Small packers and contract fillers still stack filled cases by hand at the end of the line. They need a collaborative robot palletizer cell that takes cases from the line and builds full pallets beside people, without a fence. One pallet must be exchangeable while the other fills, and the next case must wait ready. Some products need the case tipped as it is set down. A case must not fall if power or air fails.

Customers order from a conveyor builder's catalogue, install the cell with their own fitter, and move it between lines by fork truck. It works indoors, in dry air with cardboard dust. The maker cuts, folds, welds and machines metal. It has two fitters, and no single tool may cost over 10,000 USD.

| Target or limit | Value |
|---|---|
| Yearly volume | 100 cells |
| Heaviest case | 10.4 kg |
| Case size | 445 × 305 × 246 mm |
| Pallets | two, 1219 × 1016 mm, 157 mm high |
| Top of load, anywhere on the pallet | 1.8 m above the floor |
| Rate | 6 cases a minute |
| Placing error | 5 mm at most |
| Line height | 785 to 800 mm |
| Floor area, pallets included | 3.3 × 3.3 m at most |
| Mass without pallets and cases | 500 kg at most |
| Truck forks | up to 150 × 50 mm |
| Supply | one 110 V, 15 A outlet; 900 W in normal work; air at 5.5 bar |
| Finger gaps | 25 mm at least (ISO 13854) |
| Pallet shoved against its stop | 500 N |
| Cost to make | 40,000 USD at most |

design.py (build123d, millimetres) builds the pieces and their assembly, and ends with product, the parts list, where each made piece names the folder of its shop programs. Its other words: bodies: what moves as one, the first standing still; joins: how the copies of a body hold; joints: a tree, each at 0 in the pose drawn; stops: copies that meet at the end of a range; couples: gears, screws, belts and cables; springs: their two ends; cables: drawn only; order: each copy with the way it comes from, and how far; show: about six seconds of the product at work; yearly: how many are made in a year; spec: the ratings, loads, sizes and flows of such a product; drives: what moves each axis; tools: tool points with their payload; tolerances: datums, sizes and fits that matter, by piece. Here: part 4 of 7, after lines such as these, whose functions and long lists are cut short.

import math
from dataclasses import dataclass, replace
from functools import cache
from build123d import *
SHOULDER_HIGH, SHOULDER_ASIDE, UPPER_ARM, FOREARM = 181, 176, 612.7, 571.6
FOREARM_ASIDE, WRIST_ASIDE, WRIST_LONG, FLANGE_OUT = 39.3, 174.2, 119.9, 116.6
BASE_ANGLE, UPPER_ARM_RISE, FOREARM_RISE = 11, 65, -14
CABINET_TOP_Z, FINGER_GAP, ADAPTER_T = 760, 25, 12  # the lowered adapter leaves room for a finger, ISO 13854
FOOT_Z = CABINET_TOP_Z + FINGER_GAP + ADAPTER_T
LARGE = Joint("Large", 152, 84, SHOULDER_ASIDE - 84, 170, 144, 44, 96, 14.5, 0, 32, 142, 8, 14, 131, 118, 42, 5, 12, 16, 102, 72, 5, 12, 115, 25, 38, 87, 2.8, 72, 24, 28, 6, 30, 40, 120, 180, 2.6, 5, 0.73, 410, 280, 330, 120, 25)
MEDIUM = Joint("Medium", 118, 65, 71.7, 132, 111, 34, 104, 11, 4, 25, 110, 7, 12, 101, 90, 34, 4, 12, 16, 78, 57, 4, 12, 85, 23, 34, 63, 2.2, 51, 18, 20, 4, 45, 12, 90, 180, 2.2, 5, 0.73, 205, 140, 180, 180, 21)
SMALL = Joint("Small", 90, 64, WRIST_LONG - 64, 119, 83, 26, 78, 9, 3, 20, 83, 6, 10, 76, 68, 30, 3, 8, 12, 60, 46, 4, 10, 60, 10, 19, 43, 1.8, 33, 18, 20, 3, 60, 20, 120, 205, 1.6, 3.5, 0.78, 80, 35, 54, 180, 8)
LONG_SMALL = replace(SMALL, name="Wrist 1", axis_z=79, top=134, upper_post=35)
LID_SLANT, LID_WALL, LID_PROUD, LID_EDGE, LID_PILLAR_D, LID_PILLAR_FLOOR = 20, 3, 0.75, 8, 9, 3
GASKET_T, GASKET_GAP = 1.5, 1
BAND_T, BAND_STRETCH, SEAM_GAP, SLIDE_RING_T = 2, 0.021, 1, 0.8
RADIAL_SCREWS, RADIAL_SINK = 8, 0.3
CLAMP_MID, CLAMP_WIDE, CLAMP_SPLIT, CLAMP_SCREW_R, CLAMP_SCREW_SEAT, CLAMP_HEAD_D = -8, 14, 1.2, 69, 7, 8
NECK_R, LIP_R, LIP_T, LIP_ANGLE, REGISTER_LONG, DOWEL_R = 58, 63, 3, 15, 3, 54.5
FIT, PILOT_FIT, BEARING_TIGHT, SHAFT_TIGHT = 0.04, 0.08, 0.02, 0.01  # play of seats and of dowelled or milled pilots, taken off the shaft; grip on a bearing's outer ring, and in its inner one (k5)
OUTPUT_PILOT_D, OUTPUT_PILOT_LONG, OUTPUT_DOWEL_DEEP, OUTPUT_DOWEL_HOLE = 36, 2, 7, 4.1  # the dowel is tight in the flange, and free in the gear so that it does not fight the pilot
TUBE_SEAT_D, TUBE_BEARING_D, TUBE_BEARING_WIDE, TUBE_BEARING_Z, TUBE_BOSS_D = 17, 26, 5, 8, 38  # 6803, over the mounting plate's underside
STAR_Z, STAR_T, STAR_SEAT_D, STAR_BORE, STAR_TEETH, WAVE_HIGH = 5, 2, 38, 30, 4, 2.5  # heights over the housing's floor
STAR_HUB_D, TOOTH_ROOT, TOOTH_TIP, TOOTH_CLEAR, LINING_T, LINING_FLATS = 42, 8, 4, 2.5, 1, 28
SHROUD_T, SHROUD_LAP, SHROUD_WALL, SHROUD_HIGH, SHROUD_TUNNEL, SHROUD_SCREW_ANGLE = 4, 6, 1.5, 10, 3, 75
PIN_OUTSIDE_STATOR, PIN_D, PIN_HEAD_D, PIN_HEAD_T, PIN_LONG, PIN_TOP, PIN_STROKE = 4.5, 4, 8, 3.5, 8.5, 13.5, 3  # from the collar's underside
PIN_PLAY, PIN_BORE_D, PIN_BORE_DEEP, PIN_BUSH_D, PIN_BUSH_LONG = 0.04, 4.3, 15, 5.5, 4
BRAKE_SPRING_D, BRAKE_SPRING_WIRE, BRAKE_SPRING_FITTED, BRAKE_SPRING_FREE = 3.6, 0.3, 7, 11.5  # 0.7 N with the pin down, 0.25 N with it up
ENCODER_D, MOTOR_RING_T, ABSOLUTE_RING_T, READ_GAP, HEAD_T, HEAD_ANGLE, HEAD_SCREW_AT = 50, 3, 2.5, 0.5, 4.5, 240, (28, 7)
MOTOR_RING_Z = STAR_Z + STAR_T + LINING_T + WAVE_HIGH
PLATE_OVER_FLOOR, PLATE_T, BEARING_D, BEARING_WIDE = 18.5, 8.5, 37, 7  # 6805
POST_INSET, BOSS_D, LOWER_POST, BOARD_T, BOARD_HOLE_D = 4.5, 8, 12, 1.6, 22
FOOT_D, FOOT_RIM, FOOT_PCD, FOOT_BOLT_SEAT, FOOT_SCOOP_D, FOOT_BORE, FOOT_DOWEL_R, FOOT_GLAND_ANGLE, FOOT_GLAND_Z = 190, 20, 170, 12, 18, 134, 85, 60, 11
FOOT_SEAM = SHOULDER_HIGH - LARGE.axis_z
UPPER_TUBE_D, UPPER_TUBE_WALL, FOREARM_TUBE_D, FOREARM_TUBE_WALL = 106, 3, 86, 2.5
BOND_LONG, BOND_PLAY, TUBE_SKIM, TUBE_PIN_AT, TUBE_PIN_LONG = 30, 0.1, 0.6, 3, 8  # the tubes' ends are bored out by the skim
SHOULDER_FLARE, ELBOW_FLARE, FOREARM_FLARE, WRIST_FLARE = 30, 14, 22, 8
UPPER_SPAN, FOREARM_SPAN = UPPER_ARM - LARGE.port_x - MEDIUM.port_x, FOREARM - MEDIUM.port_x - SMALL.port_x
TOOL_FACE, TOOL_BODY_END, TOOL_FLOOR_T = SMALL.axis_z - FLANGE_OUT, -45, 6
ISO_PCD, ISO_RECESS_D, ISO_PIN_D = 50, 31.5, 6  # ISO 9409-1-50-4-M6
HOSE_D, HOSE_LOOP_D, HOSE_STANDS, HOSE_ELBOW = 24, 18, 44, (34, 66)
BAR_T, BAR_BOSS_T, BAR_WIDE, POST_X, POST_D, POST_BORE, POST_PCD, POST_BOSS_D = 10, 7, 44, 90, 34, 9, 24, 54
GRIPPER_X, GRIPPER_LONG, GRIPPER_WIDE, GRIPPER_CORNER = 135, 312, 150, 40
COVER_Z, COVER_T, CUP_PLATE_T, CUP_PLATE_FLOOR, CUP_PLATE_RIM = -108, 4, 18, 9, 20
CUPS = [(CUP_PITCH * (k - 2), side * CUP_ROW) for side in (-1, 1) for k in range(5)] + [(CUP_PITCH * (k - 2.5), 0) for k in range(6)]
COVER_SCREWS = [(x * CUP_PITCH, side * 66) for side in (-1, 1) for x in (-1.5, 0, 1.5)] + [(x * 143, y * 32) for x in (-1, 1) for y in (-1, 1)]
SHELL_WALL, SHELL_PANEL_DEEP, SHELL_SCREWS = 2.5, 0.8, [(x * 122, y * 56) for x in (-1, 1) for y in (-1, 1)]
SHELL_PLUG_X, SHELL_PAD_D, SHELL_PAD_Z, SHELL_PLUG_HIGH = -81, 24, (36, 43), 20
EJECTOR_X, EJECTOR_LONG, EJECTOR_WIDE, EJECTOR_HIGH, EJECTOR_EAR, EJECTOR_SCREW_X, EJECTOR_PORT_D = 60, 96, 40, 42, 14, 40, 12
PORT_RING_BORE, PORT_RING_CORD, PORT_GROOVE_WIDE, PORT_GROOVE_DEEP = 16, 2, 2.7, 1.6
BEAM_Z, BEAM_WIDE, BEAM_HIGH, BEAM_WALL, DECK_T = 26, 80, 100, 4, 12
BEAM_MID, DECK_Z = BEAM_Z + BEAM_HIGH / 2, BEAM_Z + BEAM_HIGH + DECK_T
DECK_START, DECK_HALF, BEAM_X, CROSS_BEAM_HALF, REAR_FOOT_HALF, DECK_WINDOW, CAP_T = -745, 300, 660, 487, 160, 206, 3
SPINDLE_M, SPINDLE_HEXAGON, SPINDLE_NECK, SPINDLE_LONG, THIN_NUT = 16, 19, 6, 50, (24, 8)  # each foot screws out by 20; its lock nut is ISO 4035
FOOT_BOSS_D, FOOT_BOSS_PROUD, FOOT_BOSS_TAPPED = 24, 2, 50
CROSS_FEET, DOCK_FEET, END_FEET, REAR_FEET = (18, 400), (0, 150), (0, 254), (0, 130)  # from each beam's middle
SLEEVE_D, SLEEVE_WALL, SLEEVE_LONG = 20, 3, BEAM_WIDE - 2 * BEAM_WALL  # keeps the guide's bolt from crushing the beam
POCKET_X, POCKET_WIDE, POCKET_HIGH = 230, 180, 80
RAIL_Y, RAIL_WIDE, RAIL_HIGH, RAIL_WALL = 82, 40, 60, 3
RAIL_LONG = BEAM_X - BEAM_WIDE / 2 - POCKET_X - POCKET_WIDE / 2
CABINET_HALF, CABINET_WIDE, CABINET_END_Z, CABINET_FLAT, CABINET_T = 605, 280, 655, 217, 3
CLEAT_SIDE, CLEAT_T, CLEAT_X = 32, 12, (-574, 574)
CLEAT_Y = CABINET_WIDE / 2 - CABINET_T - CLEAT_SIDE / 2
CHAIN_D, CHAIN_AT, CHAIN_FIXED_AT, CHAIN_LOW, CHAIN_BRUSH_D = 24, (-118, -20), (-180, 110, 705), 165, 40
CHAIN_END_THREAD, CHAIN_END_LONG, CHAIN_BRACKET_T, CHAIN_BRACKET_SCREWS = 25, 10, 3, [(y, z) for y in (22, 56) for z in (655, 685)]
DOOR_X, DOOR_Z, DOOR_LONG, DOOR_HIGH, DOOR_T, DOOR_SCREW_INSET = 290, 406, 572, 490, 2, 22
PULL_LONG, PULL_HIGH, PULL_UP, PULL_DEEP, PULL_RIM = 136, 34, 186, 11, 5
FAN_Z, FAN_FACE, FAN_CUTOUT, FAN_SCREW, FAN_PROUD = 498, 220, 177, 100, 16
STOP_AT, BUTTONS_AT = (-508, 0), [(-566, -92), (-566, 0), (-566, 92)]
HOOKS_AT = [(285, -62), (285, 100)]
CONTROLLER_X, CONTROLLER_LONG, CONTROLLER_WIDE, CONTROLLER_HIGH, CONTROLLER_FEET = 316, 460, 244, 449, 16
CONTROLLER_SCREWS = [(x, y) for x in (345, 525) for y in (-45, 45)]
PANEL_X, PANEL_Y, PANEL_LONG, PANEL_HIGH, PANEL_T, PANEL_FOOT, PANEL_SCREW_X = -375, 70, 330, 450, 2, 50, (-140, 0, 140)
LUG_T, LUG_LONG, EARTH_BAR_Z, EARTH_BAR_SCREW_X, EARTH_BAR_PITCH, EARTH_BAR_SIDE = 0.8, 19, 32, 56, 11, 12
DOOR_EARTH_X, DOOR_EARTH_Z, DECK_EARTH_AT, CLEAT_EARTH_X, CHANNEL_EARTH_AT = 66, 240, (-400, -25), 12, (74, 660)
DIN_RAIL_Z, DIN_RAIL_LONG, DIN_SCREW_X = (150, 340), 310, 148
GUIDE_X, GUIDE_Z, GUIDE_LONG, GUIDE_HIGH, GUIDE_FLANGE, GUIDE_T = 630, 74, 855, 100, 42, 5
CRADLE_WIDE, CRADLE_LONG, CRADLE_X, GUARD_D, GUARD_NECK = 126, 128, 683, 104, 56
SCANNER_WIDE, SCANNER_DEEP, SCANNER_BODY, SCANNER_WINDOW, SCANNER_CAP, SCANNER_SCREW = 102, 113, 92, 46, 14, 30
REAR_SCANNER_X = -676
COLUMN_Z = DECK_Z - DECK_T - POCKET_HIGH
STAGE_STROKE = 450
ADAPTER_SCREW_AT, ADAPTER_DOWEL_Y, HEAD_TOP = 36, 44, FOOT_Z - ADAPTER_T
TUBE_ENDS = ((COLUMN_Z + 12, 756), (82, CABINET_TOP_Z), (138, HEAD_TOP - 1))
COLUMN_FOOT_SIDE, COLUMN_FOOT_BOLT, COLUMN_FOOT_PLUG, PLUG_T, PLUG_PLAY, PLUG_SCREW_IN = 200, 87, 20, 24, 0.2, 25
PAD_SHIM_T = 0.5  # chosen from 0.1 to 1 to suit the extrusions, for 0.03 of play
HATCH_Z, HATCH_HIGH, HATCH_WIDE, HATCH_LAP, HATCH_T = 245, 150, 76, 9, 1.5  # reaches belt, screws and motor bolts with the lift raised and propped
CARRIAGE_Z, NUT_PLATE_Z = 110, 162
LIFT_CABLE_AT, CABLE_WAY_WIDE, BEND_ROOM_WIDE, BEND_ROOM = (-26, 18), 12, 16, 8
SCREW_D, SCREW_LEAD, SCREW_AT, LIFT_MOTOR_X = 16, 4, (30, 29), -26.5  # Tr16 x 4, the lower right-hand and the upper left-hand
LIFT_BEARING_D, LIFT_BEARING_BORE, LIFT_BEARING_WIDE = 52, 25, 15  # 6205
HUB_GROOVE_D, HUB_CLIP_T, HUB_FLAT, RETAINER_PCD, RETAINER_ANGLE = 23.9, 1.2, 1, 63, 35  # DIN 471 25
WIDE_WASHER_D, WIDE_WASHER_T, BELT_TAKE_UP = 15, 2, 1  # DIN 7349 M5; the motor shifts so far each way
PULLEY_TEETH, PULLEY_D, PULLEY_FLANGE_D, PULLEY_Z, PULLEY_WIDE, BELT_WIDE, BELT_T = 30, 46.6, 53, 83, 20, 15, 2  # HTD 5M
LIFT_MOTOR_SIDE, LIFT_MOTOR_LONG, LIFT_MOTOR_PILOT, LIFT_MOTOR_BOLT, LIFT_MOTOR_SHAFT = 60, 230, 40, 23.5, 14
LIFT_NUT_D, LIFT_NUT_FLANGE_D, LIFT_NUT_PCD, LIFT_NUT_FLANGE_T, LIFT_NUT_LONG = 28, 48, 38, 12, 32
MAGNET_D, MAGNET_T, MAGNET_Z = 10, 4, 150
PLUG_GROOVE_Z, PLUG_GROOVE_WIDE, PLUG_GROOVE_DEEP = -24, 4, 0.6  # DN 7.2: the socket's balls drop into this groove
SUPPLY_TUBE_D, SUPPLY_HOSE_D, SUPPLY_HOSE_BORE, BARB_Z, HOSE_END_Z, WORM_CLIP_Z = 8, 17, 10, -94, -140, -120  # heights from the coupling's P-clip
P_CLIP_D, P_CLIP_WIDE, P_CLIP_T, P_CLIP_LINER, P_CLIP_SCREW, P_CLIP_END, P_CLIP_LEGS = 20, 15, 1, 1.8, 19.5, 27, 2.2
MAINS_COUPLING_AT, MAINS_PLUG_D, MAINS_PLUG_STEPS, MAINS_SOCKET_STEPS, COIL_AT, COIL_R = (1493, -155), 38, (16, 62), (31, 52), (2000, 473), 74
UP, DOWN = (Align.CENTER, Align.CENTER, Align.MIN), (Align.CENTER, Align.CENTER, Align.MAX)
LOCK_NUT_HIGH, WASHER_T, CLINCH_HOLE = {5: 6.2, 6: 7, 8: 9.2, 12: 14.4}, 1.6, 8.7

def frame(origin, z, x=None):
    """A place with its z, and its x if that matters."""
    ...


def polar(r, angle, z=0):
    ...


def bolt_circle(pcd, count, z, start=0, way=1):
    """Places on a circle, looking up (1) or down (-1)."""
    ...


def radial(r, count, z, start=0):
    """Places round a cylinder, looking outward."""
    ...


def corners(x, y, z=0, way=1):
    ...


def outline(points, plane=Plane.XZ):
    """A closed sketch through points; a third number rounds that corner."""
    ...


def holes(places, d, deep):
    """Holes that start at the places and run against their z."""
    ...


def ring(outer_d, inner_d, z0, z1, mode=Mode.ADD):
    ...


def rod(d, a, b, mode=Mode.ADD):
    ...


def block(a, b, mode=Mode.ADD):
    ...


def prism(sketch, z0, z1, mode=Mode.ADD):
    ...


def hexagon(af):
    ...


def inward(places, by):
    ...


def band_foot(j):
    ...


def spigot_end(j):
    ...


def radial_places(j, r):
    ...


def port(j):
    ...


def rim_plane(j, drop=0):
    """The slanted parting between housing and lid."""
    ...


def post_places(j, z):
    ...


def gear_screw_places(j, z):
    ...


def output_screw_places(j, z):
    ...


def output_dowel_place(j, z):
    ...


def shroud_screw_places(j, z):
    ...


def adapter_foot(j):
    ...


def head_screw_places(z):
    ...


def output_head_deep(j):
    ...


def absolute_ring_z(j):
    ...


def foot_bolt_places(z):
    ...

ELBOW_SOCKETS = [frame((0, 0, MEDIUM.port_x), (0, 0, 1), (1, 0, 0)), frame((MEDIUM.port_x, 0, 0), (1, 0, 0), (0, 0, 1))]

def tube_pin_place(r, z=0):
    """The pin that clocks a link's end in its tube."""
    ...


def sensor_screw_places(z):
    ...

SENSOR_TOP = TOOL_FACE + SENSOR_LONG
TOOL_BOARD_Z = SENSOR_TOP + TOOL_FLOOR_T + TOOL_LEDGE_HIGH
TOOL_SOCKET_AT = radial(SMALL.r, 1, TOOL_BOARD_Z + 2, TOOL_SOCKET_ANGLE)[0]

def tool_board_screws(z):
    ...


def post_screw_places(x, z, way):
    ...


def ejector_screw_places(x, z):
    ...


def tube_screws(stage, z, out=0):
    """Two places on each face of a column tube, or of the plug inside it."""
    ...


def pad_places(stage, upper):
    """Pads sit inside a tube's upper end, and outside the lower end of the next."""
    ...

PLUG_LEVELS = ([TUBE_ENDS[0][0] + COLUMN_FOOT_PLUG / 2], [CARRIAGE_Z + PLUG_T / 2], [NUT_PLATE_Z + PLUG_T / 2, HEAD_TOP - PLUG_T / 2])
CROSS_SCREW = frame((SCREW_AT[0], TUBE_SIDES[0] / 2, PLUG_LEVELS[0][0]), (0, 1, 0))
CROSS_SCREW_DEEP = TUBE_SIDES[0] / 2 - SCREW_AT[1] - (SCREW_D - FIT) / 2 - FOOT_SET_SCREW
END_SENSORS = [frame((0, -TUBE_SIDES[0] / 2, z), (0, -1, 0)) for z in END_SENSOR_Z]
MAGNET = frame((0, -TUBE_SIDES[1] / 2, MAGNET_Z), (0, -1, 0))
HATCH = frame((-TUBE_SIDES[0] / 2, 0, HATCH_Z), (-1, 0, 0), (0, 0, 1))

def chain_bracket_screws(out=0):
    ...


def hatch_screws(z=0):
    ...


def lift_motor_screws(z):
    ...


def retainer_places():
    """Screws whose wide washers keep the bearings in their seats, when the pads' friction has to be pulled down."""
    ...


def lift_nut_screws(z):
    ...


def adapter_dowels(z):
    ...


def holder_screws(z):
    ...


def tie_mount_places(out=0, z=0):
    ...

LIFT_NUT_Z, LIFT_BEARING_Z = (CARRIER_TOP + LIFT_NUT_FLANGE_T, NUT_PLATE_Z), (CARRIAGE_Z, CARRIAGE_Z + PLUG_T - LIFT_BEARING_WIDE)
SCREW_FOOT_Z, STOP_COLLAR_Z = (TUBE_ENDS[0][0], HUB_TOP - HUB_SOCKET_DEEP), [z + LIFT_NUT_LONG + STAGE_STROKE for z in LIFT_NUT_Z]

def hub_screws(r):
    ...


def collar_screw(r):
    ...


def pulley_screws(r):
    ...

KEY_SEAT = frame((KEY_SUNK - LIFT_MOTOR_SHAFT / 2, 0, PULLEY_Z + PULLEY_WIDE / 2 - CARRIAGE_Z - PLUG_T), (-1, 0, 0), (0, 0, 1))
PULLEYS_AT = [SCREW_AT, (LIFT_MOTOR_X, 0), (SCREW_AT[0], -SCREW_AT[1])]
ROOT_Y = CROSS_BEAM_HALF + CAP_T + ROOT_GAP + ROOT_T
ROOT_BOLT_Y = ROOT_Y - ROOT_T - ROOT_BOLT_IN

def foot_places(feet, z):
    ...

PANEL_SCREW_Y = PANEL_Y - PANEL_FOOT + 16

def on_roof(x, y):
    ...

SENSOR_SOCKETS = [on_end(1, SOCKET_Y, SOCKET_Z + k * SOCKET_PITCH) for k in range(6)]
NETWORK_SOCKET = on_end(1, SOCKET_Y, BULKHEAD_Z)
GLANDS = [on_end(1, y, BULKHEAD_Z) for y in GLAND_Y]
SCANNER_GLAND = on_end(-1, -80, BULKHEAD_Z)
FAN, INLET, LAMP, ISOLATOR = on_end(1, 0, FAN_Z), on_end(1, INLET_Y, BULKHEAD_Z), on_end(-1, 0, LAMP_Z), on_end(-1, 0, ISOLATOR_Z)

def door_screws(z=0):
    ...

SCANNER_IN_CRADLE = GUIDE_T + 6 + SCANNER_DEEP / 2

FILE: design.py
def make_hose_elbow():
    """Ends the hose in the last clamp's eye; the air tube leaves along x."""
    with BuildPart() as elbow:
        rod(HOSE_D + 1, (0, 0, -7), (0, 0, 16))
        prism(hexagon(19), 16, 40)
        rod(17, (0, 0, 40), (0, 0, HOSE_ELBOW[1] + 8))
        rod(15, (0, 0, HOSE_ELBOW[1]), (HOSE_ELBOW[0], 0, HOSE_ELBOW[1]))
    return elbow.part


P_CLIP_AXIS = P_CLIP_D / 2 + P_CLIP_LINER + P_CLIP_T


def make_p_clip_band():
    """z = 0 lies on the plate, under the loop's axis."""
    r, bend, upper = P_CLIP_AXIS - P_CLIP_T / 2, 2, P_CLIP_LEGS - P_CLIP_T / 2
    fall = math.degrees(math.asin((P_CLIP_AXIS - upper - bend) / (r + bend)))
    knee = polar(r + bend, fall)[0]
    with BuildPart() as band:
        with BuildLine(Plane.XZ) as path:
            Line((P_CLIP_END, P_CLIP_T / 2), (0, P_CLIP_T / 2))
            CenterArc((0, P_CLIP_AXIS), r, -90, -270 - fall)
            CenterArc((knee, upper + bend), bend, 180 - fall, 90 + fall)
            Line((knee, upper), (P_CLIP_END, upper))
        with BuildSketch(Plane((P_CLIP_END, 0, P_CLIP_T / 2), x_dir=(0, 1, 0), z_dir=(-1, 0, 0))):
            Rectangle(P_CLIP_WIDE, P_CLIP_T)
        sweep(path=path.line)
        holes([Pos(P_CLIP_SCREW, 0, P_CLIP_LEGS)], 6.4, P_CLIP_LEGS)
        fillet(band.edges().filter_by(Axis.Z).group_by(Axis.X)[-1], 0.4 * P_CLIP_WIDE)
    return band.part


def make_p_clip_liner():
    """A rubber channel that grips the band's edges."""
    with BuildPart() as liner:
        with BuildSketch(Plane.YZ) as channel:
            with Locations((0, (P_CLIP_T + P_CLIP_LINER - 0.8) / 2)):
                Rectangle(P_CLIP_WIDE + 2.4, P_CLIP_T + P_CLIP_LINER + 0.8)
            with Locations((0, P_CLIP_T / 2)):
                Rectangle(P_CLIP_WIDE + 0.1, P_CLIP_T + 0.1, mode=Mode.SUBTRACT)
            with Locations((0, -0.5)):
                Rectangle(P_CLIP_WIDE - 4, 1.2, mode=Mode.SUBTRACT)
        extrude(amount=8.3)
        revolve(channel.sketch, Axis((0, 0, P_CLIP_AXIS), (0, 1, 0)), 298)
        split(bisect_by=Plane.XY)
    return liner.part


def make_air_plug():
    """z = 0 is the middle of its P-clip; the tube is pushed in from above."""
    with BuildPart() as plug:
        revolve(outline([(3, -34), (5, -34), (6, -32), (6, -16), (P_CLIP_D / 2, -12), (P_CLIP_D / 2, 10), (7, 10), (7, 24), (SUPPLY_TUBE_D / 2, 24), (SUPPLY_TUBE_D / 2, 8), (3, 8)]), Axis.Z)
        prism(hexagon(17), 10, 19)
        ring(14, 12 - 2 * PLUG_GROOVE_DEEP, PLUG_GROOVE_Z, PLUG_GROOVE_Z + PLUG_GROOVE_WIDE, mode=Mode.SUBTRACT)
        holes([Pos(0, 0, 24)], SUPPLY_TUBE_D, 16)
    return plug.part


def make_air_socket():
    """Grooved release sleeve, body, two hexagons and the hose's barb."""
    grooves = [p for z in (-22, -27, -32) for p in ((12.5, z), (11.5, z), (11.5, z - 2), (12.5, z - 2))]
    with BuildPart() as socket:
        revolve(outline([(0, -16), (11, -16), (12.5, -18), *grooves, (12.5, -42), (10.5, -42), (10.5, -66), (9, -68), (9, -86), (SUPPLY_HOSE_D / 2, BARB_Z), (SUPPLY_HOSE_BORE / 2, BARB_Z), (SUPPLY_HOSE_BORE / 2, HOSE_END_Z + 8), (0, HOSE_END_Z + 8)]), Axis.Z)
        prism(hexagon(22), -63, -50)
        prism(hexagon(19), -84, -74)
        holes([Pos(0, 0, -16)], 12, 18)
        ring(14, 12 - 2 * PLUG_GROOVE_DEEP + 0.2, PLUG_GROOVE_Z, PLUG_GROOVE_Z + PLUG_GROOVE_WIDE - 1)  # its ring of sprung balls
        Hole(3)
    return socket.part


def make_worm_clip():
    r = SUPPLY_HOSE_D / 2
    with BuildPart() as clip:
        ring(SUPPLY_HOSE_D + 1.4, SUPPLY_HOSE_D, -4.5, 4.5)
        block((-8, -r - 8, -5), (7, -r - 0.2, 5))
        extrude(frame((7, -r - 4.2, 0), (1, 0, 0)) * hexagon(7), 6)
    return clip.part


def make_mains_plug():
    """The fluted grip, which tapers to the lead. z = 0 is the face on which plug and coupling meet."""
    collar, end = MAINS_PLUG_STEPS
    with BuildPart() as plug:
        revolve(outline([(0, collar), (15, collar), (15, collar + 10), (12, end - 4), (9, end), (0, end)]), Axis.Z)
        with Locations((0, 0, collar + 6)):
            with PolarLocations(14.5, 8):
                Box(5, 3, end - collar - 12, align=UP, mode=Mode.SUBTRACT)
    return plug.part


def make_plug_collar():
    with BuildPart() as collar:
        revolve(outline([(0, 0), (14, 0), (14, 3), (17, 3), (17, MAINS_PLUG_STEPS[0], 2), (0, MAINS_PLUG_STEPS[0])]), Axis.Z)
    return collar.part


def make_mains_socket():
    with BuildPart() as socket:
        Cylinder(MAINS_PLUG_D / 2, MAINS_SOCKET_STEPS[0], align=UP)
        chamfer(socket.edges().sort_by(Axis.Z)[0], 2)
        with Locations((0, 0, 7)):
            with PolarLocations(MAINS_PLUG_D / 2, 12, 15):
                Box(3, 4, MAINS_SOCKET_STEPS[0] - 11, align=UP, mode=Mode.SUBTRACT)
    return socket.part

def make_cord_grip():
    """The coupling's cap, with a pocket for each of its two clamping screws."""
    (body, end), r = MAINS_SOCKET_STEPS, MAINS_PLUG_D / 2
    with BuildPart() as grip:
        revolve(outline([(0, body), (r, body), (r, end, 4), (0, end)]), Axis.Z)
        holes([frame((r, side * 10, end - 10), (1, 0, 0)) for side in (-1, 1)], 7, 11)
    return grip.part


# ---- Where each copy goes, what it moves with, what holds it, and when it is fitted

PLACES, BODIES, JOINS, JOINTS, STOPS, SPRINGS, COUPLES, DRIVES, CABLES = {}, {"frame": []}, [], [], [], [], [], [], []
X, Y, Z = Vector(1, 0, 0), Vector(0, 1, 0), Vector(0, 0, 1)
FLIP = Rot(180, 0, 0)


def put(piece, place, body="frame"):
    """Enters one copy, and gives its name."""
    PLACES.setdefault(piece, []).append(place)
    name = f"{piece}-{len(PLACES[piece])}"
    BODIES.setdefault(body, []).append(name)
    return name


def join(how, first, *others):
    JOINS.extend([first, other, how] for other in others)


def point(place, *at):
    return [round(v, 3) for v in (place * Pos(*at)).position]


def way(place, *along):
    return [round(v, 6) + 0 for v in (place * Pos(*(along or (0, 0, 1)))).position - place.position]


def step(copies, toward, travel=120):
    return {"put": [copies] if isinstance(copies, str) else list(copies), "from": list(toward), "travel": travel}


def along(copies, *moves):
    return {"put": [copies] if isinstance(copies, str) else list(copies), "path": [list(move) for move in moves]}


def first(*copies):
    return {"put": list(copies)}


def group(name, steps, toward, travel=200):
    return [{"group": name, "steps": steps}, step("@" + name, toward, travel)]


def fit(piece, places, body="frame", travel=60, out=1):
    """Copies that go in along their own z: one step for each way."""
    ways = {}
    for place in places:
        ways.setdefault(tuple(way(place, 0, 0, out)), []).append(put(piece, place, body))
    return [step(copies, toward, travel) for toward, copies in ways.items()]


def nuts_behind(m, places, grip, off=20, aside=None):
    """Lock nuts for screws at the places; they come from aside, if need be, and then run on over the length off."""
    nuts = [put(f"Lock nut M{m}", p * Pos(0, 0, -grip) * FLIP) for p in places]
    return along(nuts, way(places[0], 0, 0, -off), aside) if aside else step(nuts, way(places[0], 0, 0, -1), off)


def bolted(places, grip, off, aside, piece="Hex bolt M8x16"):
    return [*fit(piece, places, travel=30), nuts_behind(8, places, grip, off, aside)]


def earth_point(place, on, travel=20):
    """A stud that is welded on before the coat and kept bare, with lug, lock washer and nut."""
    join("weld", on, stud := put("Earth stud", place))
    return [step(copy, way(place), travel) for copy in (stud, *[put(piece, place * Pos(0, 0, 1 + k * LUG_T)) for k, piece in enumerate(("Earth lug", "Earth lock washer", "Nut M5"))])]


def earth_screw(place):
    """Lug and lock washer on a spot that is kept bare, for thick plate."""
    return [step(put(piece, place * Pos(0, 0, k * LUG_T)), way(place), 20) for k, piece in enumerate(("Earth lug", "Earth lock washer", "Button screw M5x10"))]


def hinge(name, on, moves, place, **more):
    JOINTS.append({"name": name, "type": "hinge", "on": on, "moves": moves, "at": point(place, 0, 0, 0), "axis": way(place), **more})


def slide(name, on, moves, place, ends, stops, **more):
    """Along the place's z; stops are the pairs that meet at its two ends."""
    JOINTS.append({"name": name, "type": "slide", "on": on, "moves": moves, "at": point(place, 0, 0, 0), "axis": way(place), "range": list(ends), **more})
    STOPS.extend({"joint": name, "at": at, "between": list(pair)} for at, pair in zip(ends, stops))


def joint_module(j, name, case, out, case_body, out_body):
    """One joint with all that it holds. case places the housing, out the output side. Gives the steps, the housing and the output flange."""
    size, spin, up, down = j.name.replace("Wrist 1", "Small"), name + " rotor", way(case), way(case, 0, 0, -1)
    at = lambda z: case * Pos(0, 0, z)
    fixed = lambda piece, place: put(piece, place, case_body)
    housing, stack, windings = fixed(f"{j.name} housing", case), fixed(f"{size} stator stack", at(j.stack_z)), fixed(f"{size} stator windings", at(j.stack_z))
    gear, output, shaft = fixed(f"{size} gear case", case), put(f"{size} gear output", out, out_body), put(f"{size} wave generator", case, spin)
    adapter, rotor = put(f"{size} rotor adapter", case, spin), put(f"{size} rotor", at(adapter_foot(j)), spin)
    flange, tube, absolute = put(f"{size} output flange", out, out_body), put(f"{size} cable tube", out, out_body), put("Absolute encoder ring", out * Pos(0, 0, absolute_ring_z(j)), out_body)
    pin_at = lambda z: case * Pos(polar(j.pin_r, j.pin_angle, z))
    spring_seat, catch = pin_at(j.floor - PIN_BORE_DEEP), name + " brake pin"
    spring, pin = fixed("Brake spring", spring_seat), put("Brake pin", spring_seat * Pos(0, 0, BRAKE_SPRING_FITTED + PIN_LONG), catch)
    star_top, rear = j.floor + STAR_Z + STAR_T, j.plate_z + TUBE_BEARING_Z
    bush, shroud = fixed("Brake pin bush", pin_at(j.floor - PIN_BUSH_LONG)), fixed(f"{size} brake shroud", at(j.floor))
    linings = [put("Brake friction washer", at(z), spin) for z in (j.floor + STAR_Z - LINING_T, star_top)]
    star, wave = put(f"{size} brake star", at(j.floor + STAR_Z) * Rot(0, 0, j.pin_angle + 180 / STAR_TEETH), name + " brake star"), put(f"{size} brake wave spring", at(star_top + LINING_T), spin)
    clip, motor_ring = put("Brake circlip", at(j.floor + MOTOR_RING_Z + MOTOR_RING_T), spin), put("Motor encoder ring", at(j.floor + MOTOR_RING_Z), spin)
    plate, plate_top = fixed(f"{size} mounting plate", at(j.plate_z)), j.plate_z + PLATE_T
    outer, inner = fixed("Input bearing outer ring", at(j.plate_z)), put("Input bearing inner ring", at(j.plate_z), spin)
    tube_outer, tube_inner = fixed("Tube bearing outer ring", at(rear)), put("Tube bearing inner ring", out * Pos(0, 0, rear), out_body)
    nut, dowel = put("Encoder nut", out * Pos(0, 0, absolute_ring_z(j) + ABSOLUTE_RING_T), out_body), put("Clocking dowel", out * output_dowel_place(j, OUTPUT_DOWEL_DEEP - SEAM_GAP)[0], out_body)
    heads = [fixed(piece, at(z) * Rot(0, 0, HEAD_ANGLE)) for piece, z in (("Motor encoder head", j.plate_z - HEAD_T), ("Absolute encoder head", plate_top))]
    solenoid, plunger, board = fixed("Brake solenoid", pin_at(plate_top)), put("Brake solenoid plunger", pin_at(plate_top), catch), fixed(f"{size} drive board", at(j.board_z))
    gasket, lid = fixed(f"{size} lid gasket", case * Location(rim_plane(j))), fixed(f"{size} lid", at(j.top))
    join("glue", housing, stack, gasket)
    join("glue", adapter, rotor, shaft)
    join("glue", tube, flange)
    join("press", housing, bush)
    join("press", flange, dowel)
    join("press", plate, outer, tube_outer)
    join("glue", shaft, inner)  # a slip fit with retaining compound, so that no pressing force goes through the gear
    join("snap", clip, adapter)
    screws = lambda piece, places, place=case, body=case_body: fit(piece, [place * p for p in places], body, 150)
    steps = [first(housing), step(bush, up), step([stack, windings], down), step(shroud, up), *screws("Countersunk screw M3x10", shroud_screw_places(j, j.floor + SHROUD_T - 0.1)),
             *group(name + " gear", [first(gear, output, shaft), *group(name + " magnets", [first(adapter), step(rotor, down)], up)], down),
             *screws(f"Cap screw M{j.gear_m}x{j.gear_screw_long}", gear_screw_places(j, j.gear_seat - j.gear_flange)),
             *group(name + " output", [first(flange), step(dowel, up, 20), step(tube, up)], down),
             *screws(f"Cap screw M{j.out_m}x{j.out_screw_long}", output_screw_places(j, spigot_end(j) + output_head_deep(j)), out, out_body),
             *[step(copy, up) for copy in (spring, pin, linings[0], star, linings[1], wave, motor_ring, clip)],
             *group(name + " plate", [first(plate), step([outer, inner], down), step(heads[0], down), step(heads[1], up), *screws("Cap screw M3x16", head_screw_places(plate_top + HEAD_T)), step([solenoid, plunger], up)], up),
             *screws("Plate standoff", post_places(j, plate_top)), step([tube_outer, tube_inner], up), step(absolute, up), step(nut, up), step(board, up),
             *screws(f"Lid standoff {j.upper_post}", post_places(j, j.board_z + BOARD_T)), step(gasket, up), step(lid, up),
             *screws("Lid screw", post_places(j, j.lid_seat + LID_PILLAR_FLOOR))]
    hinge(spin, case_body, spin, case)
    hinge(name + " brake slip", spin, name + " brake star", case, holds_by=[linings[1], star])  # the wave spring clamps it: it slips at 4.2, 2.1 or 0.8 N m, over what the load asks and under what the gear bears for a moment
    slide(catch, case_body, catch, spring_seat, (0, PIN_STROKE), [(plunger, solenoid)] * 2, holds_by=[solenoid, plunger])  # the coil holds it down only while it has power; without, the spring lifts it into the star
    SPRINGS.append({"copy": spring, "from": [case_body, point(spring_seat, 0, 0, 0)], "to": [catch, point(spring_seat, 0, 0, BRAKE_SPRING_FITTED)]})
    COUPLES.append({"follows": spin, "drive": name, "ratio": 100 if j is LARGE else -100, "between": [shaft, output], "unit": True})
    DRIVES.append({"joint": name, "by": [stack, rotor], "rated": j.rated, "peak": j.peak, "speed": j.speed, "brake": True})
    return steps, housing, flange


def close_seam(j, seam, body, socket, spigot, bring, turns=True):
    """Joins a spigot and a socket at a seam; bring are the steps that put them together."""
    size = j.name.replace("Wrist 1", "Small")
    before = [step(put(f"{size} slide ring", seam * Pos(0, 0, -SEAM_GAP), body), way(seam, 0, 0, 1 if bring[-1]["from"] == way(seam) else -1))] if turns else []
    if j.radial_m:
        after = fit(f"Countersunk screw M{j.radial_m}x{3 * j.radial_m + (j is not MEDIUM)}", [seam * p for p in inward(radial_places(j, j.seat_r), RADIAL_SINK)], body, 30)
    else:
        before += fit("Clocking dowel", [seam * Pos(0, DOWEL_R, CLAMP_MID - 6)], body, 30) if bring[-1]["from"] == way(seam) else fit("Clocking dowel", [seam * Pos(0, DOWEL_R, CLAMP_MID - 6)], body, 30, -1)
        halves = [seam * Pos(0, 0, CLAMP_MID) * Rot(0, 0, turn) for turn in (0, 180)]
        clamps = [put("Clamp half", half, body) for half in halves]
        after = [step(clamp, way(half, 0, 1, 0), 90) for clamp, half in zip(clamps, halves)]
        after += fit("Cap screw M4x16", [half * frame((CLAMP_SCREW_R, CLAMP_SCREW_SEAT, 0), (0, 1, 0)) for half in halves], body, 50)
        for clamp in clamps:
            join("clamp", clamp, socket, spigot)
    band = put(f"{size} seal band", seam * Pos(0, 0, band_foot(j) + 0.1), body)
    return [*before, *bring, *after, {"put": [band], "in_place": "opened"}]  # the band is a closed ring, stretched over the housing and rolled onto the seam


def link(name, root, span, ends, tube_d, body):
    """A tube between two bonded ends, with two hose clamps. Gives the steps and the ends."""
    (near, near_flare), (far, far_flare), tip = *ends, root * Pos(0, 0, span) * FLIP
    tube, a, b = put(name + " tube", root * Pos(0, 0, near_flare), body), put(near, root, body), put(far, tip, body)
    join("glue", tube, a, b)
    eyes = [root * Pos(0, 0, z) * Rot(0, 0, -90) for z in (near_flare + 16, span - far_flare - 24)]
    clamps = [put(name + " hose clamp", eye, body) for eye in eyes]
    join("clamp", tube, *clamps)  # worm-drive bands, drawn without their screws
    steps = [first(tube), step(clamps[0], way(root, 0, 0, -1)), step(clamps[1], way(root))]
    for end, place, flare in ((a, root, near_flare), (b, tip, far_flare)):
        pinned = fit("Link pin", [place * tube_pin_place(tube_d / 2 - TUBE_PIN_LONG - 0.1, flare)], body, 20)
        join("press", end, *pinned[0]["put"])
        steps += group(end[:-2].lower(), [first(end), *pinned], way(place, 0, 0, -1), 120)
    return steps, a, b


def hose_eye(name, k):
    return PLACES[name + " hose clamp"][k] * Pos((FOREARM_TUBE_D if name == "Forearm" else UPPER_TUBE_D) / 2 + HOSE_STANDS, 0, 0)


FOOT = Pos(0, 0, FOOT_Z)
BASE = FOOT * Rot(0, 0, BASE_ANGLE)
UPPER_WAY, FOREARM_WAY = [Vector(math.cos(math.radians(a)), 0, math.sin(math.radians(a))) for a in (UPPER_ARM_RISE, FOREARM_RISE)]
SHOULDER_AT = Z * SHOULDER_HIGH
ELBOW_AT = SHOULDER_AT + UPPER_WAY * UPPER_ARM
WRIST_AT = ELBOW_AT + FOREARM_WAY * FOREARM
J1 = BASE * frame(Z * FOOT_SEAM, Z, -Y)
J2 = BASE * frame(SHOULDER_AT - Y * LARGE.port_x, -Y, UPPER_WAY)
J3 = BASE * frame(ELBOW_AT - Y * (SHOULDER_ASIDE - MEDIUM.axis_z), -Y, -UPPER_WAY)
ELBOW = BASE * frame(ELBOW_AT - Y * FOREARM_ASIDE, -Y, FOREARM_WAY)
J4 = BASE * frame(WRIST_AT - Y * (WRIST_ASIDE - SMALL.port_x), Y, -FOREARM_WAY)
J5 = BASE * frame(WRIST_AT - Y * WRIST_ASIDE + X * SMALL.axis_z, -X, Y)
J6 = BASE * frame(WRIST_AT - Y * WRIST_ASIDE + X * WRIST_LONG - Z * SMALL.axis_z, Z, -X)
TOOL = Pos(J6.position)
FLANGE = TOOL * Pos(0, 0, TOOL_FACE)
COVER = FLANGE * Pos(GRIPPER_X, 0, COVER_Z)
CUP_PLATE = COVER * Pos(0, 0, -COVER_T)
UPPER_ROOT = J2 * port(LARGE)
FOREARM_ROOT = ELBOW * ELBOW_SOCKETS[1]
AXES = [("base", LARGE, J1, FOOT * Pos(0, 0, FOOT_SEAM), "shoulder link", "top stage", (-360 - BASE_ANGLE, 360 - BASE_ANGLE)),
        ("shoulder", LARGE, J2, J1 * port(LARGE), "upper arm", "shoulder link", (-360 - UPPER_ARM_RISE, 360 - UPPER_ARM_RISE)),
        ("elbow", MEDIUM, J3, ELBOW * ELBOW_SOCKETS[0], "upper arm", "forearm", (-150 + UPPER_ARM_RISE - FOREARM_RISE, UPPER_ARM_RISE - FOREARM_RISE)),  # the joint itself turns 360 each way; from straight to a fold of 150, forearm and shoulder leave room for a person's arm, ISO 13854
        ("wrist 1", LONG_SMALL, J4, J5 * port(SMALL), "forearm", "wrist 1 link", (-360, 360)),
        ("wrist 2", SMALL, J5, J6 * port(SMALL), "wrist 1 link", "wrist 2 link", (-360, 360)),
        ("wrist 3", SMALL, J6, TOOL, "wrist 2 link", "tool", (-360, 360))]


def lay_out_arm():
    for name, j, case, _, case_body, out_body, span in AXES:
        hinge(name, *((out_body, case_body) if j is LARGE else (case_body, out_body)), case, range=list(span))
    (m1, h1, f1), (m2, h2, f2), (m3, h3, f3), (m4, h4, f4), (m5, h5, f5), (m6, h6, f6) = [joint_module(j, name, *rest) for name, j, *rest, _ in AXES]
    seams = [axis[3] for axis in AXES]
    foot, elbow, tool = put("Arm foot", FOOT, "top stage"), put("Elbow housing", ELBOW, "forearm"), put("Tool housing", TOOL, "tool")
    upper, shoulder_end, elbow_end = link("Upper arm", UPPER_ROOT, UPPER_SPAN, [("Upper arm shoulder end", SHOULDER_FLARE), ("Upper arm elbow end", ELBOW_FLARE)], UPPER_TUBE_D, "upper arm")
    fore, fore_root, wrist_end = link("Forearm", FOREARM_ROOT, FOREARM_SPAN, [("Forearm elbow end", FOREARM_FLARE), ("Forearm wrist end", WRIST_FLARE)], FOREARM_TUBE_D, "forearm")
    fore.append(step(hose_elbow := put("Hose elbow", hose_eye("Forearm", 1), "forearm"), way(FOREARM_ROOT), 60))
    join("clamp", "Forearm hose clamp-2", hose_elbow)
    tool_steps = [first(tool), step(put("Force torque sensor", FLANGE, "tool"), -Z), *fit("Cap screw M4x12", [TOOL * p for p in sensor_screw_places(SENSOR_TOP + TOOL_FLOOR_T)], "tool"),
                  *fit("Tool socket", [TOOL * TOOL_SOCKET_AT], "tool"), *fit("Tool board", [TOOL * Pos(0, 0, TOOL_BOARD_Z)], "tool"), *fit("Cap screw M3x6", [TOOL * p for p in tool_board_screws(TOOL_BOARD_Z + BOARD_T)], "tool")]
    onto = lambda name, steps, seam, side=1: group(name, steps, way(seam, 0, 0, side), 100)
    return [step(foot, Z), *[s for piece, z in (("Washer M8", 0), ("Cap screw M8x25", WASHER_T)) for s in fit(piece, [FOOT * p for p in foot_bolt_places(FOOT_BOLT_SEAT + z)], "top stage", 110)],
            *fit("Small gland", [FOOT * p for p in radial(FOOT_D / 2, 1, FOOT_GLAND_Z, FOOT_GLAND_ANGLE)], "top stage"),
            *close_seam(LARGE, seams[0], "top stage", foot, f1, onto("base joint", m1, seams[0])),
            *close_seam(LARGE, seams[1], "shoulder link", h1, f2, onto("shoulder joint", m2, seams[1])),
            *close_seam(LARGE, UPPER_ROOT, "upper arm", h2, shoulder_end, onto("upper link", upper, UPPER_ROOT), False),
            *close_seam(MEDIUM, J3 * port(MEDIUM), "upper arm", h3, elbow_end, onto("elbow joint", m3, J3 * port(MEDIUM), -1), False),
            *close_seam(MEDIUM, seams[2], "forearm", elbow, f3, [step(elbow, way(seams[2], 0, 0, -1))]),
            *close_seam(MEDIUM, FOREARM_ROOT, "forearm", elbow, fore_root, onto("forearm link", fore, FOREARM_ROOT), False),
            *close_seam(SMALL, J4 * port(LONG_SMALL), "forearm", h4, wrist_end, onto("wrist 1 joint", m4, J4 * port(LONG_SMALL), -1), False),
            *close_seam(SMALL, seams[3], "wrist 1 link", h5, f4, onto("wrist 2 joint", m5, seams[3], -1)),
            *close_seam(SMALL, seams[4], "wrist 2 link", h6, f5, onto("wrist 3 joint", m6, seams[4], -1)),
            *close_seam(SMALL, seams[5], "tool", tool, f6, onto("tool flange", tool_steps, seams[5], -1))]


def lay_out_gripper():
    on = lambda piece, place: put(piece, place, "tool")
    screws = lambda piece, places, place=COVER: fit(piece, [place * p for p in places], "tool", 110)
    cups = [CUP_PLATE * Pos(x, y, -CUP_PLATE_T) for x, y in CUPS]
    steps = [first(on("Vacuum cover", COVER)), step(on("Gripper post", FLANGE * Pos(POST_X, 0, COVER_Z)), Z), *screws("Chamber screw", post_screw_places(POST_X - GRIPPER_X, -COVER_T, -1)),
             step(on("Ejector O-ring", COVER * Pos(EJECTOR_X, 0, PORT_GROOVE_DEEP / 2)), Z), step(on("Vacuum ejector", COVER * Pos(EJECTOR_X, 0, 0)), Z), *screws("Chamber screw", ejector_screw_places(EJECTOR_X, -COVER_T)),
             step(on("Chamber gasket", CUP_PLATE * Pos(0, 0, -GASKET_GAP)), -Z), step(on("Cup plate", CUP_PLATE), -Z), *screws("Countersunk screw M4x16", [Pos(x, y, -0.1) for x, y in COVER_SCREWS]),
             *[step([on("Suction cup fitting", cup), on("Suction cup", cup)], -Z, 30) for cup in cups],
             *group("shell", [first(on("Gripper shell", COVER)), *panel_unit("Gripper plug", COVER * Pos(SHELL_PLUG_X, 0, SHELL_PAD_Z[1]), 12, SHELL_PAD_Z[1] - SHELL_PAD_Z[0], body="tool")], Z, 120), *screws("Cap screw M4x16", [Pos(x, y, 4) for x, y in SHELL_SCREWS]),
             step(on("Gripper bar", FLANGE), Z), *screws("Gripper air fitting", [Pos(POST_X, 0, -BAR_BOSS_T)], FLANGE), *screws("Cap screw M5x20", post_screw_places(POST_X, -BAR_BOSS_T, 1), FLANGE)]
    join("press", "Force torque sensor-1", dowel := on("Flange dowel", FLANGE * bolt_circle(ISO_PCD, 1, -7, 180)[0]))
    return [step(dowel, -Z, 20), *group("gripper", steps, -Z, 20), *fit("Cap screw M6x16", [FLANGE * p for p in bolt_circle(ISO_PCD, 4, 8 - BAR_BOSS_T - BAR_T, 45, -1)], "tool", 30)]


def lay_out_column():
    mid, top, (x, y) = "middle stage", "top stage", SCREW_AT
    stage_bodies, turning, deck = ("frame", mid, top), ("lift nut", "lift motor", "lift screw"), CARRIAGE_Z + PLUG_T
    fixed, nut, carrier = put("Fixed lead screw", Pos(x, y)), put("Turning lead nut", Pos(x, y, LIFT_NUT_Z[0]), "lift nut"), put("Lead nut carrier", Pos(x, y), "lift nut")
    screw, flange_nut, hub = put("Turning lead screw", Pos(x, -y), "lift screw"), put("Lead screw flange nut", Pos(x, -y, LIFT_NUT_Z[1]), top), put("Lead screw hub", Pos(x, -y), "lift screw")
    motor, shaft = put("Lift motor", Pos(LIFT_MOTOR_X, 0, deck), mid), put("Lift motor shaft", Pos(LIFT_MOTOR_X, 0, deck), "lift motor")
    carriage, belt = put("Column carriage", Pos(), mid), put("Lift belt", Pos(0, 0, PULLEY_Z + (PULLEY_WIDE - BELT_WIDE) / 2), mid)
    bearings = [(put("Lift bearing outer ring", place, mid), put("Lift bearing inner ring", place, body)) for place, body in ((Pos(x, y, CARRIAGE_Z), "lift nut"), (Pos(x, -y, deck - LIFT_BEARING_WIDE), "lift screw"))]
    pulleys = [put(piece, Pos(*at, PULLEY_Z), body) for piece, at, body in zip(("Screw pulley", "Motor pulley", "Screw pulley"), PULLEYS_AT, turning)]
    clips = [put("Lift circlip", Pos(*at, z - HUB_CLIP_T), body) for at, z, body in zip(PULLEYS_AT[::2], LIFT_BEARING_Z, turning[::2])]
    collars, collar_steps, crest = [], [], (SCREW_D - FIT) / 2
    for at, z, body in zip(PULLEYS_AT[::2], STOP_COLLAR_Z, ("frame", "lift screw")):
        collars.append(put("Stop collar", Pos(*at, z), body))
        collar_steps += [step(collars[-1], Z, 40), *fit("Set screw M6x6", [Pos(*at, z) * p for p in collar_screw(crest + 6)], body, 20)]
    pulley_steps = fit("Motor key", [Pos(LIFT_MOTOR_X, 0, deck) * KEY_SEAT], "lift motor", 12)
    flat = LIFT_BEARING_BORE / 2 - HUB_FLAT
    for pulley, at, body, tip in reversed([*zip(pulleys, PULLEYS_AT, turning, (flat, LIFT_MOTOR_SHAFT / 2, flat))]):
        pulley_steps += [step(pulley, -Z, 60), *fit("Set screw M5x8", [Pos(*at, PULLEY_Z) * p for p in pulley_screws(tip + 8)], body, 20)]
    for (outer, inner), on, clip in zip(bearings, (carrier, hub), clips):
        join("press", carriage, outer)
        join("press", on, inner)
        join("snap", clip, on)
    with_washers = lambda piece, places: [*fit("Wide washer", places, mid), *fit(piece, inward(places, -WIDE_WASHER_T), mid)]
    tubes = [put(piece, Pos(), body) for piece, body in zip(("Outer column tube", "Middle column tube", "Inner column tube"), stage_bodies)]

    def pads(stage, upper):
        steps = fit("Slide pad", inward(pad_places(stage, upper), -PAD_SHIM_T), stage_bodies[stage], 10)
        join("press", tubes[stage], *[s["put"][0] for s in steps])
        return fit("Pad shim", pad_places(stage, upper), stage_bodies[stage], 10) + steps

    plug_screws = lambda stage, k: fit("Countersunk screw M6x16", inward(tube_screws(stage, PLUG_LEVELS[stage][k]), 0.1), stage_bodies[stage], 30)
    join("glue", tubes[1], magnet := put("Column magnet", MAGNET * Pos(0, 0, -MAGNET_T), mid))
    steps = [first(carriage), step(bearings[0], -Z), *with_washers("Button screw M5x10", retainer_places()[0]),
             *group("lower screw", [first(carrier), step([fixed, nut], Z), *fit("Cap screw M5x20", [Pos(x, y) * p for p in bolt_circle(LIFT_NUT_PCD, 4, LIFT_NUT_Z[0])], "lift nut", 600)], Z), step(clips[0], -Z),
             *group("upper screw", [first(hub), step(bearings[1], -Z), step(clips[1], -Z), step([screw, flange_nut], Z), *fit("Set screw M5x8", [Pos(x, -y) * p for p in hub_screws(crest + 8)], "lift screw", 20)], Z), *with_washers("Button screw M5x10", retainer_places()[1]),
             step([motor, shaft], Z, 600), *with_washers("Cap screw M5x35", lift_motor_screws(CARRIAGE_Z)), *pulley_steps,
             {"put": [belt], "in_place": "wound"},  # an endless belt: it goes on with the motor's pulley, and the motor is then drawn back to tension it
             step(put("Column nut plate", Pos(), top), Z, 600), *fit("Cap screw M5x35", lift_nut_screws(NUT_PLATE_Z + PLUG_T), top, 600), *collar_steps,
             step(tubes[2], Z, 600), *plug_screws(2, 0), *pads(2, False), *group("head", [first(put("Column head", Pos(), top)), *fit("Small gland", [frame((*LIFT_CABLE_AT, HEAD_TOP - PLUG_T), -Z)], top)], Z), *plug_screws(2, 1),
             *group("middle tube", [first(tubes[1]), step(magnet, -Y), *pads(1, True)], Z, 720), *plug_screws(1, 0), *pads(1, False), step(foot := put("Column foot", Pos()), -Z),
             *group("outer tube", [first(tubes[0]), *pads(0, True)], Z, 740), *plug_screws(0, 0), *fit("Set screw M8x20", inward([CROSS_SCREW], CROSS_SCREW_DEEP), travel=70), *fit("Column end sensor", END_SENSORS),
             *fit("Column hatch", [HATCH]), *fit("Button screw M4x6", [HATCH * p for p in hatch_screws(HATCH_T)])]
    for name, on, moves, pairs in (("lift", "frame", mid, [(carrier, foot), (nut, collars[0])]), ("lift upper stage", mid, top, [(flange_nut, hub), (flange_nut, collars[1])])):
        slide(name, on, moves, Pos(0, 0, CABINET_TOP_Z), (0, STAGE_STROKE), pairs)
    for name, at in zip(turning, PULLEYS_AT):
        hinge(name, mid, name, Pos(*at, CARRIAGE_Z))
    COUPLES.extend([{"follows": "lift nut", "drive": "lift", "ratio": 360 / SCREW_LEAD, "between": [nut, fixed], "unit": True},
                    {"follows": "lift motor", "drive": "lift nut", "between": [pulleys[1], pulleys[0]], "belt": belt},
                    {"follows": "lift screw", "drive": "lift nut", "between": [pulleys[2], pulleys[0]], "belt": belt},
                    {"follows": "lift upper stage", "drive": "lift screw", "ratio": SCREW_LEAD / 360, "between": [flange_nut, screw], "left": True, "unit": True}])  # nut and screw turn the same way, so the screws are of opposite hands
    DRIVES.append({"joint": "lift", "by": [motor, shaft], "rated": 3000, "peak": 4500, "speed": 40, "brake": True})  # the top stage goes twice as fast: 80 mm/s and 1500 N
    return [*group("column", steps, Z, 120), *fit("Cap screw M10x25", corners(COLUMN_FOOT_BOLT, COLUMN_FOOT_BOLT, TUBE_ENDS[0][0]), travel=740),
            *group("chain bracket", [first(put("Chain bracket", Pos())), *panel_unit("Chain end", CHAIN_ENDS[0], CHAIN_END_THREAD, CHAIN_BRACKET_T)], -X, 40), *fit("Button screw M5x8", chain_bracket_screws(CHAIN_BRACKET_T))]


CHAIN_ENDS = [frame(at, -Z, X) for at in (CHAIN_FIXED_AT, (*CHAIN_AT, FOOT_Z))]


def lay_out_adapter():
    on = lambda piece, places: fit(piece, [FOOT * p for p in places], "top stage")
    dowels, adapter = on("Foot dowel", adapter_dowels(-ADAPTER_T - 10)), put("Arm adapter", FOOT, "top stage")
    join("press", "Column head-1", *dowels[0]["put"])
    holder = [first(put("Chain holder", FOOT, "top stage")), *panel_unit("Chain end", CHAIN_ENDS[1], CHAIN_END_THREAD, CHAIN_BRACKET_T, body="top stage")]
    pins = on("Foot dowel", bolt_circle(2 * FOOT_DOWEL_R, 2, -ADAPTER_T))
    join("press", adapter, *pins[0]["put"])
    return [*dowels, step(adapter, Z), *on("Cap screw M10x30", corners(ADAPTER_SCREW_AT, ADAPTER_SCREW_AT)), *pins, *group("chain holder", holder, Z, 60), *on("Button screw M5x10", holder_screws(CHAIN_BRACKET_T)),
            *on("Cable tie mount", tie_mount_places()), *on("Button screw M4x8", tie_mount_places(10, 2))]


def floor_beam(piece, x, half, feet):
    """A tube across the floor, capped at both ends, with the bosses of its two feet. Gives the beam and its steps."""
    beam, caps = put(piece, Pos(x, 0, BEAM_MID)), [put("Beam cap", frame((x, side * half, BEAM_MID), (0, side, 0), (-side, 0, 0))) for side in (-1, 1)]
    bosses = [put("Foot boss", Pos(p.position + X * x)) for p in foot_places(feet, BEAM_Z - FOOT_BOSS_PROUD)]
    join("weld", beam, *caps, *bosses)
    return beam, [step(beam, -Z), step(caps[0], -Y), step(caps[1], Y), step(bosses, -Z)]


def levelling_feet():
    """A foot under each of a frame's four bosses; its thin nut locks it against the boss."""
    steps = []
    for boss in PLACES["Foot boss"][-4:]:
        floor = Pos(boss.position.X, boss.position.Y, 0)
        foot = [first(put("Levelling pad", floor), put("Levelling spindle", floor)), step(put("Thin nut M16", boss * Pos(0, 0, -THIN_NUT[1])), Z, 60)]
        steps += group(f"levelling foot {len(PLACES['Levelling pad'])}", foot, -Z, 80)
    return steps


def lay_out_base():
    """Welded upside down on its deck, with MIG fillet welds."""
    deck, under = put("Base deck", Pos(0, 0, DECK_Z)), DECK_Z - DECK_T
    (rear, rear_steps), (cross, cross_steps) = floor_beam("Rear foot", -BEAM_X, REAR_FOOT_HALF, REAR_FEET), floor_beam("Cross beam", BEAM_X, CROSS_BEAM_HALF, CROSS_FEET)
    pockets = [put("Fork pocket", Pos(side * POCKET_X, 0, under - POCKET_HIGH / 2)) for side in (-1, 1)]
    rails = [put("Base rail", p * Rot(0, 0, 90)) for p in corners(BEAM_X - BEAM_WIDE / 2 - RAIL_LONG / 2, RAIL_Y, under - RAIL_HIGH / 2)]
    sleeves = [put("Beam sleeve", frame((BEAM_X - SLEEVE_LONG / 2, side * ROOT_BOLT_Y, GUIDE_Z), X)) for side in (-1, 1)]
    cross_steps[1:1] = [step(sleeves[0], -Y), step(sleeves[1], Y)]
    join("weld", cross, *sleeves)
    well = put("Column well floor", Pos(0, 0, COLUMN_Z))
    join("weld", deck, rear, cross, *pockets, *rails)
    join("weld", well, *pockets)
    return [first(deck), step(pockets, -Z), step(rails, -Z), *rear_steps, *cross_steps, step(well, -Z), *levelling_feet(), *earth_screw(DECK_EARTH)]


def panel_unit(piece, place, neck_d, wall=CABINET_T, under=None, body="frame", then=None):
    """A unit from the front and its nut from behind; under is a plate beneath its head, and then the rest of the nut's way out of a box."""
    steps = [step(put(under, place), way(place), 30)] if under else []  # buttons and switch handles are drawn in one with their bodies
    unit, nut = put(piece, place * Pos(0, 0, 1 if under else 0), body), put(f"Panel nut M{neck_d}", place * Pos(0, 0, -wall), body)
    return [*steps, step(unit, way(place), 70), along(nut, way(place, 0, 0, -50), then) if then else step(nut, way(place, 0, 0, -1), 50)]


SIDES = [frame((0, side * CABINET_WIDE / 2, 0), (0, side, 0), (-side, 0, 0)) for side in (-1, 1)]
PANEL = Pos(PANEL_X, PANEL_Y, DECK_Z)
DOORS = [side * Pos(x, DOOR_Z, 0) for side in SIDES for x in (-DOOR_X, DOOR_X)]
DOOR_EARTHS = [frame((math.copysign(DOOR_EARTH_X, door.position.X), door.position.Y, DOOR_EARTH_Z), way(door, 0, 0, -1), -Z) for door in DOORS]
DECK_EARTH, CABINET_EARTH = frame((*DECK_EARTH_AT, DECK_Z), Z, Y), frame((CLEAT_X[0] + CLEAT_EARTH_X, -CLEAT_Y, DECK_Z + CLEAT_T), Z, Y)

EARTH_BAR = PANEL * frame((0, 0, EARTH_BAR_Z), -Y, X)
RAIL_DEVICES = [[("Mains terminals", -118), ("Circuit breaker", -68), ("Safety contactor", -20), ("Safety contactor", 28), ("Safety relay", 78), ("Signal terminals", 120)], [("24 V supply", -100), ("48 V lift supply", -15), ("Lift drive", 85)]]


def rail_with_devices(place, devices, sheet):
    rail, screws = put("DIN rail", place), [place * Pos(side * DIN_SCREW_X, 0, 1) for side in (-1, 1)]
    steps = [step(rail, -Y, 150), *fit("Button screw M5x10", screws), nuts_behind(5, screws, 1 + sheet)]
    for piece, x in devices:
        steps.append(step(device := put(piece, place * Pos(x, 0, 0)), -Y, 150))
        join("snap", device, rail)
    return steps


def lay_out_electrics():
    steps = [first(put("Electrical panel", PANEL))]
    for z, devices in zip(DIN_RAIL_Z, RAIL_DEVICES):
        steps += rail_with_devices(PANEL * frame((0, 0, z), -Y, X), devices, PANEL_T)
    screws = [EARTH_BAR * Pos(side * EARTH_BAR_SCREW_X, 0, EARTH_BAR_SIDE / 2) for side in (-1, 1)]
    steps += [*fit("Earth bar", [EARTH_BAR]), *fit("Button screw M5x16", screws), nuts_behind(5, screws, EARTH_BAR_SIDE / 2 + PANEL_T)]
    return [*group("electrical panel", steps, Z), *fit("Cap screw M6x12", [Pos(PANEL_X + x, PANEL_SCREW_Y, DECK_Z + PANEL_T) for x in PANEL_SCREW_X], travel=25),
            step(put("Arm controller", Pos(CONTROLLER_X, 0, DECK_Z)), Z), *fit("Hex bolt M6x20", [frame((x, y, DECK_Z - DECK_T), -Z) for x, y in CONTROLLER_SCREWS], travel=30)]


def lay_out_cabinet():
    wrapper, sides = put("Cabinet wrapper", Pos()), [put("Cabinet side", side) for side in SIDES]
    steps = [first(wrapper), step(sides[0], -Y), step(sides[1], Y)]
    join("weld", wrapper, *sides)
    bolts = []
    for side, place in zip(sides, SIDES):
        steps += (nuts := fit("Door nut", [place * Pos(x, DOOR_Z) * p * FLIP for x in (-DOOR_X, DOOR_X) for p in door_screws(-CABINET_T)], travel=20))
        join("press", side, *nuts[0]["put"])
    join("glue", wrapper, collar := put("Column collar", Pos(0, 0, CABINET_TOP_Z - CABINET_T)))
    join("glue", wrapper, brush := put("Chain brush", Pos(*CHAIN_AT, CABINET_TOP_Z)))
    steps += [step(collar, -Z, 640), step(brush, -Z, 640)]
    for side, y in zip(sides, (-CLEAT_Y, CLEAT_Y)):
        cleats = [put("Cabinet cleat", Pos(x, y, DECK_Z)) for x in CLEAT_X]
        join("weld", side, *cleats)
        steps.append(step(cleats, -Z))
        bolts += [frame((x, y, DECK_Z - DECK_T), -Z) for x in CLEAT_X]
    steps += [*earth_screw(CABINET_EARTH), *panel_unit("Emergency stop button", on_roof(*STOP_AT), 22, under="Stop button shield"), *panel_unit("Signal lamp", LAMP, 22), *panel_unit("Main isolator", ISOLATOR, 22, under="Isolator shield"), *panel_unit("Mains inlet", INLET, 25)]
    for piece, at in zip(("Pallet reset button", "Stop button", "Pallet reset button"), BUTTONS_AT):
        steps += panel_unit(piece, on_roof(*at), 22)
    for piece, places, neck in (("Sensor socket", SENSOR_SOCKETS, 16), ("Network socket", [NETWORK_SOCKET], 16), ("Cabinet gland", GLANDS, 20)):
        for place in places:
            steps += panel_unit(piece, place, neck)
    steps += [*panel_unit("Small gland", SCANNER_GLAND, 12), *fit("Pendant hook", hooks := [on_roof(*at) for at in HOOKS_AT]), nuts_behind(6, hooks, CABINET_T),
              step(put("Filter fan", FAN), X), *fit("Button screw M5x16", fan_screws := [FAN * p for p in corners(FAN_SCREW, FAN_SCREW, 6)]), nuts_behind(5, fan_screws, 6 + CABINET_T, 70, Z * -520)]
    return [*group("cabinet", steps, Z, 700), *[along([put(piece, p * Pos(0, 0, z)) for p in row], Z * -40, Y * side * 120) for piece, z in (("Washer M8", 0), ("Hex bolt M8x25", WASHER_T)) for side, row in ((-1, bolts[:2]), (1, bolts[2:]))]]


def lay_out_doors():
    steps = []
    for k, (place, earth) in enumerate(zip(DOORS, DOOR_EARTHS)):
        door, pull = put("Cabinet door", place), put("Door pull", place * Pos(0, PULL_UP, DOOR_T))
        join("snap", pull, door)
        steps += [*group(f"door {k + 1}", [first(door), *earth_point(earth, door), step(pull, way(place))], way(place), 60), *fit("Door screw", [place * p for p in door_screws(DOOR_T)])]
    return steps


def scanner(place, floor_t):
    parts = [put(piece, place) for piece in ("Scanner body", "Scanner window", "Scanner cap")]
    return [step(parts, way(place, 0, 1, 0), 160), *fit(f"Button screw M6x{16 if floor_t < 10 else 20}", [place * frame((side * SCANNER_SCREW, 32, -floor_t), -Z) for side in (-1, 1)], travel=22)]


SCANNERS = [frame((CRADLE_X, side * (ROOT_Y + GUIDE_LONG + SCANNER_IN_CRADLE), GUIDE_Z - GUIDE_HIGH / 2 + GUIDE_T), Z, (side, 0, 0)) for side in (-1, 1)]
REAR_SCANNER = frame((REAR_SCANNER_X, 0, DECK_Z), Z, Y)
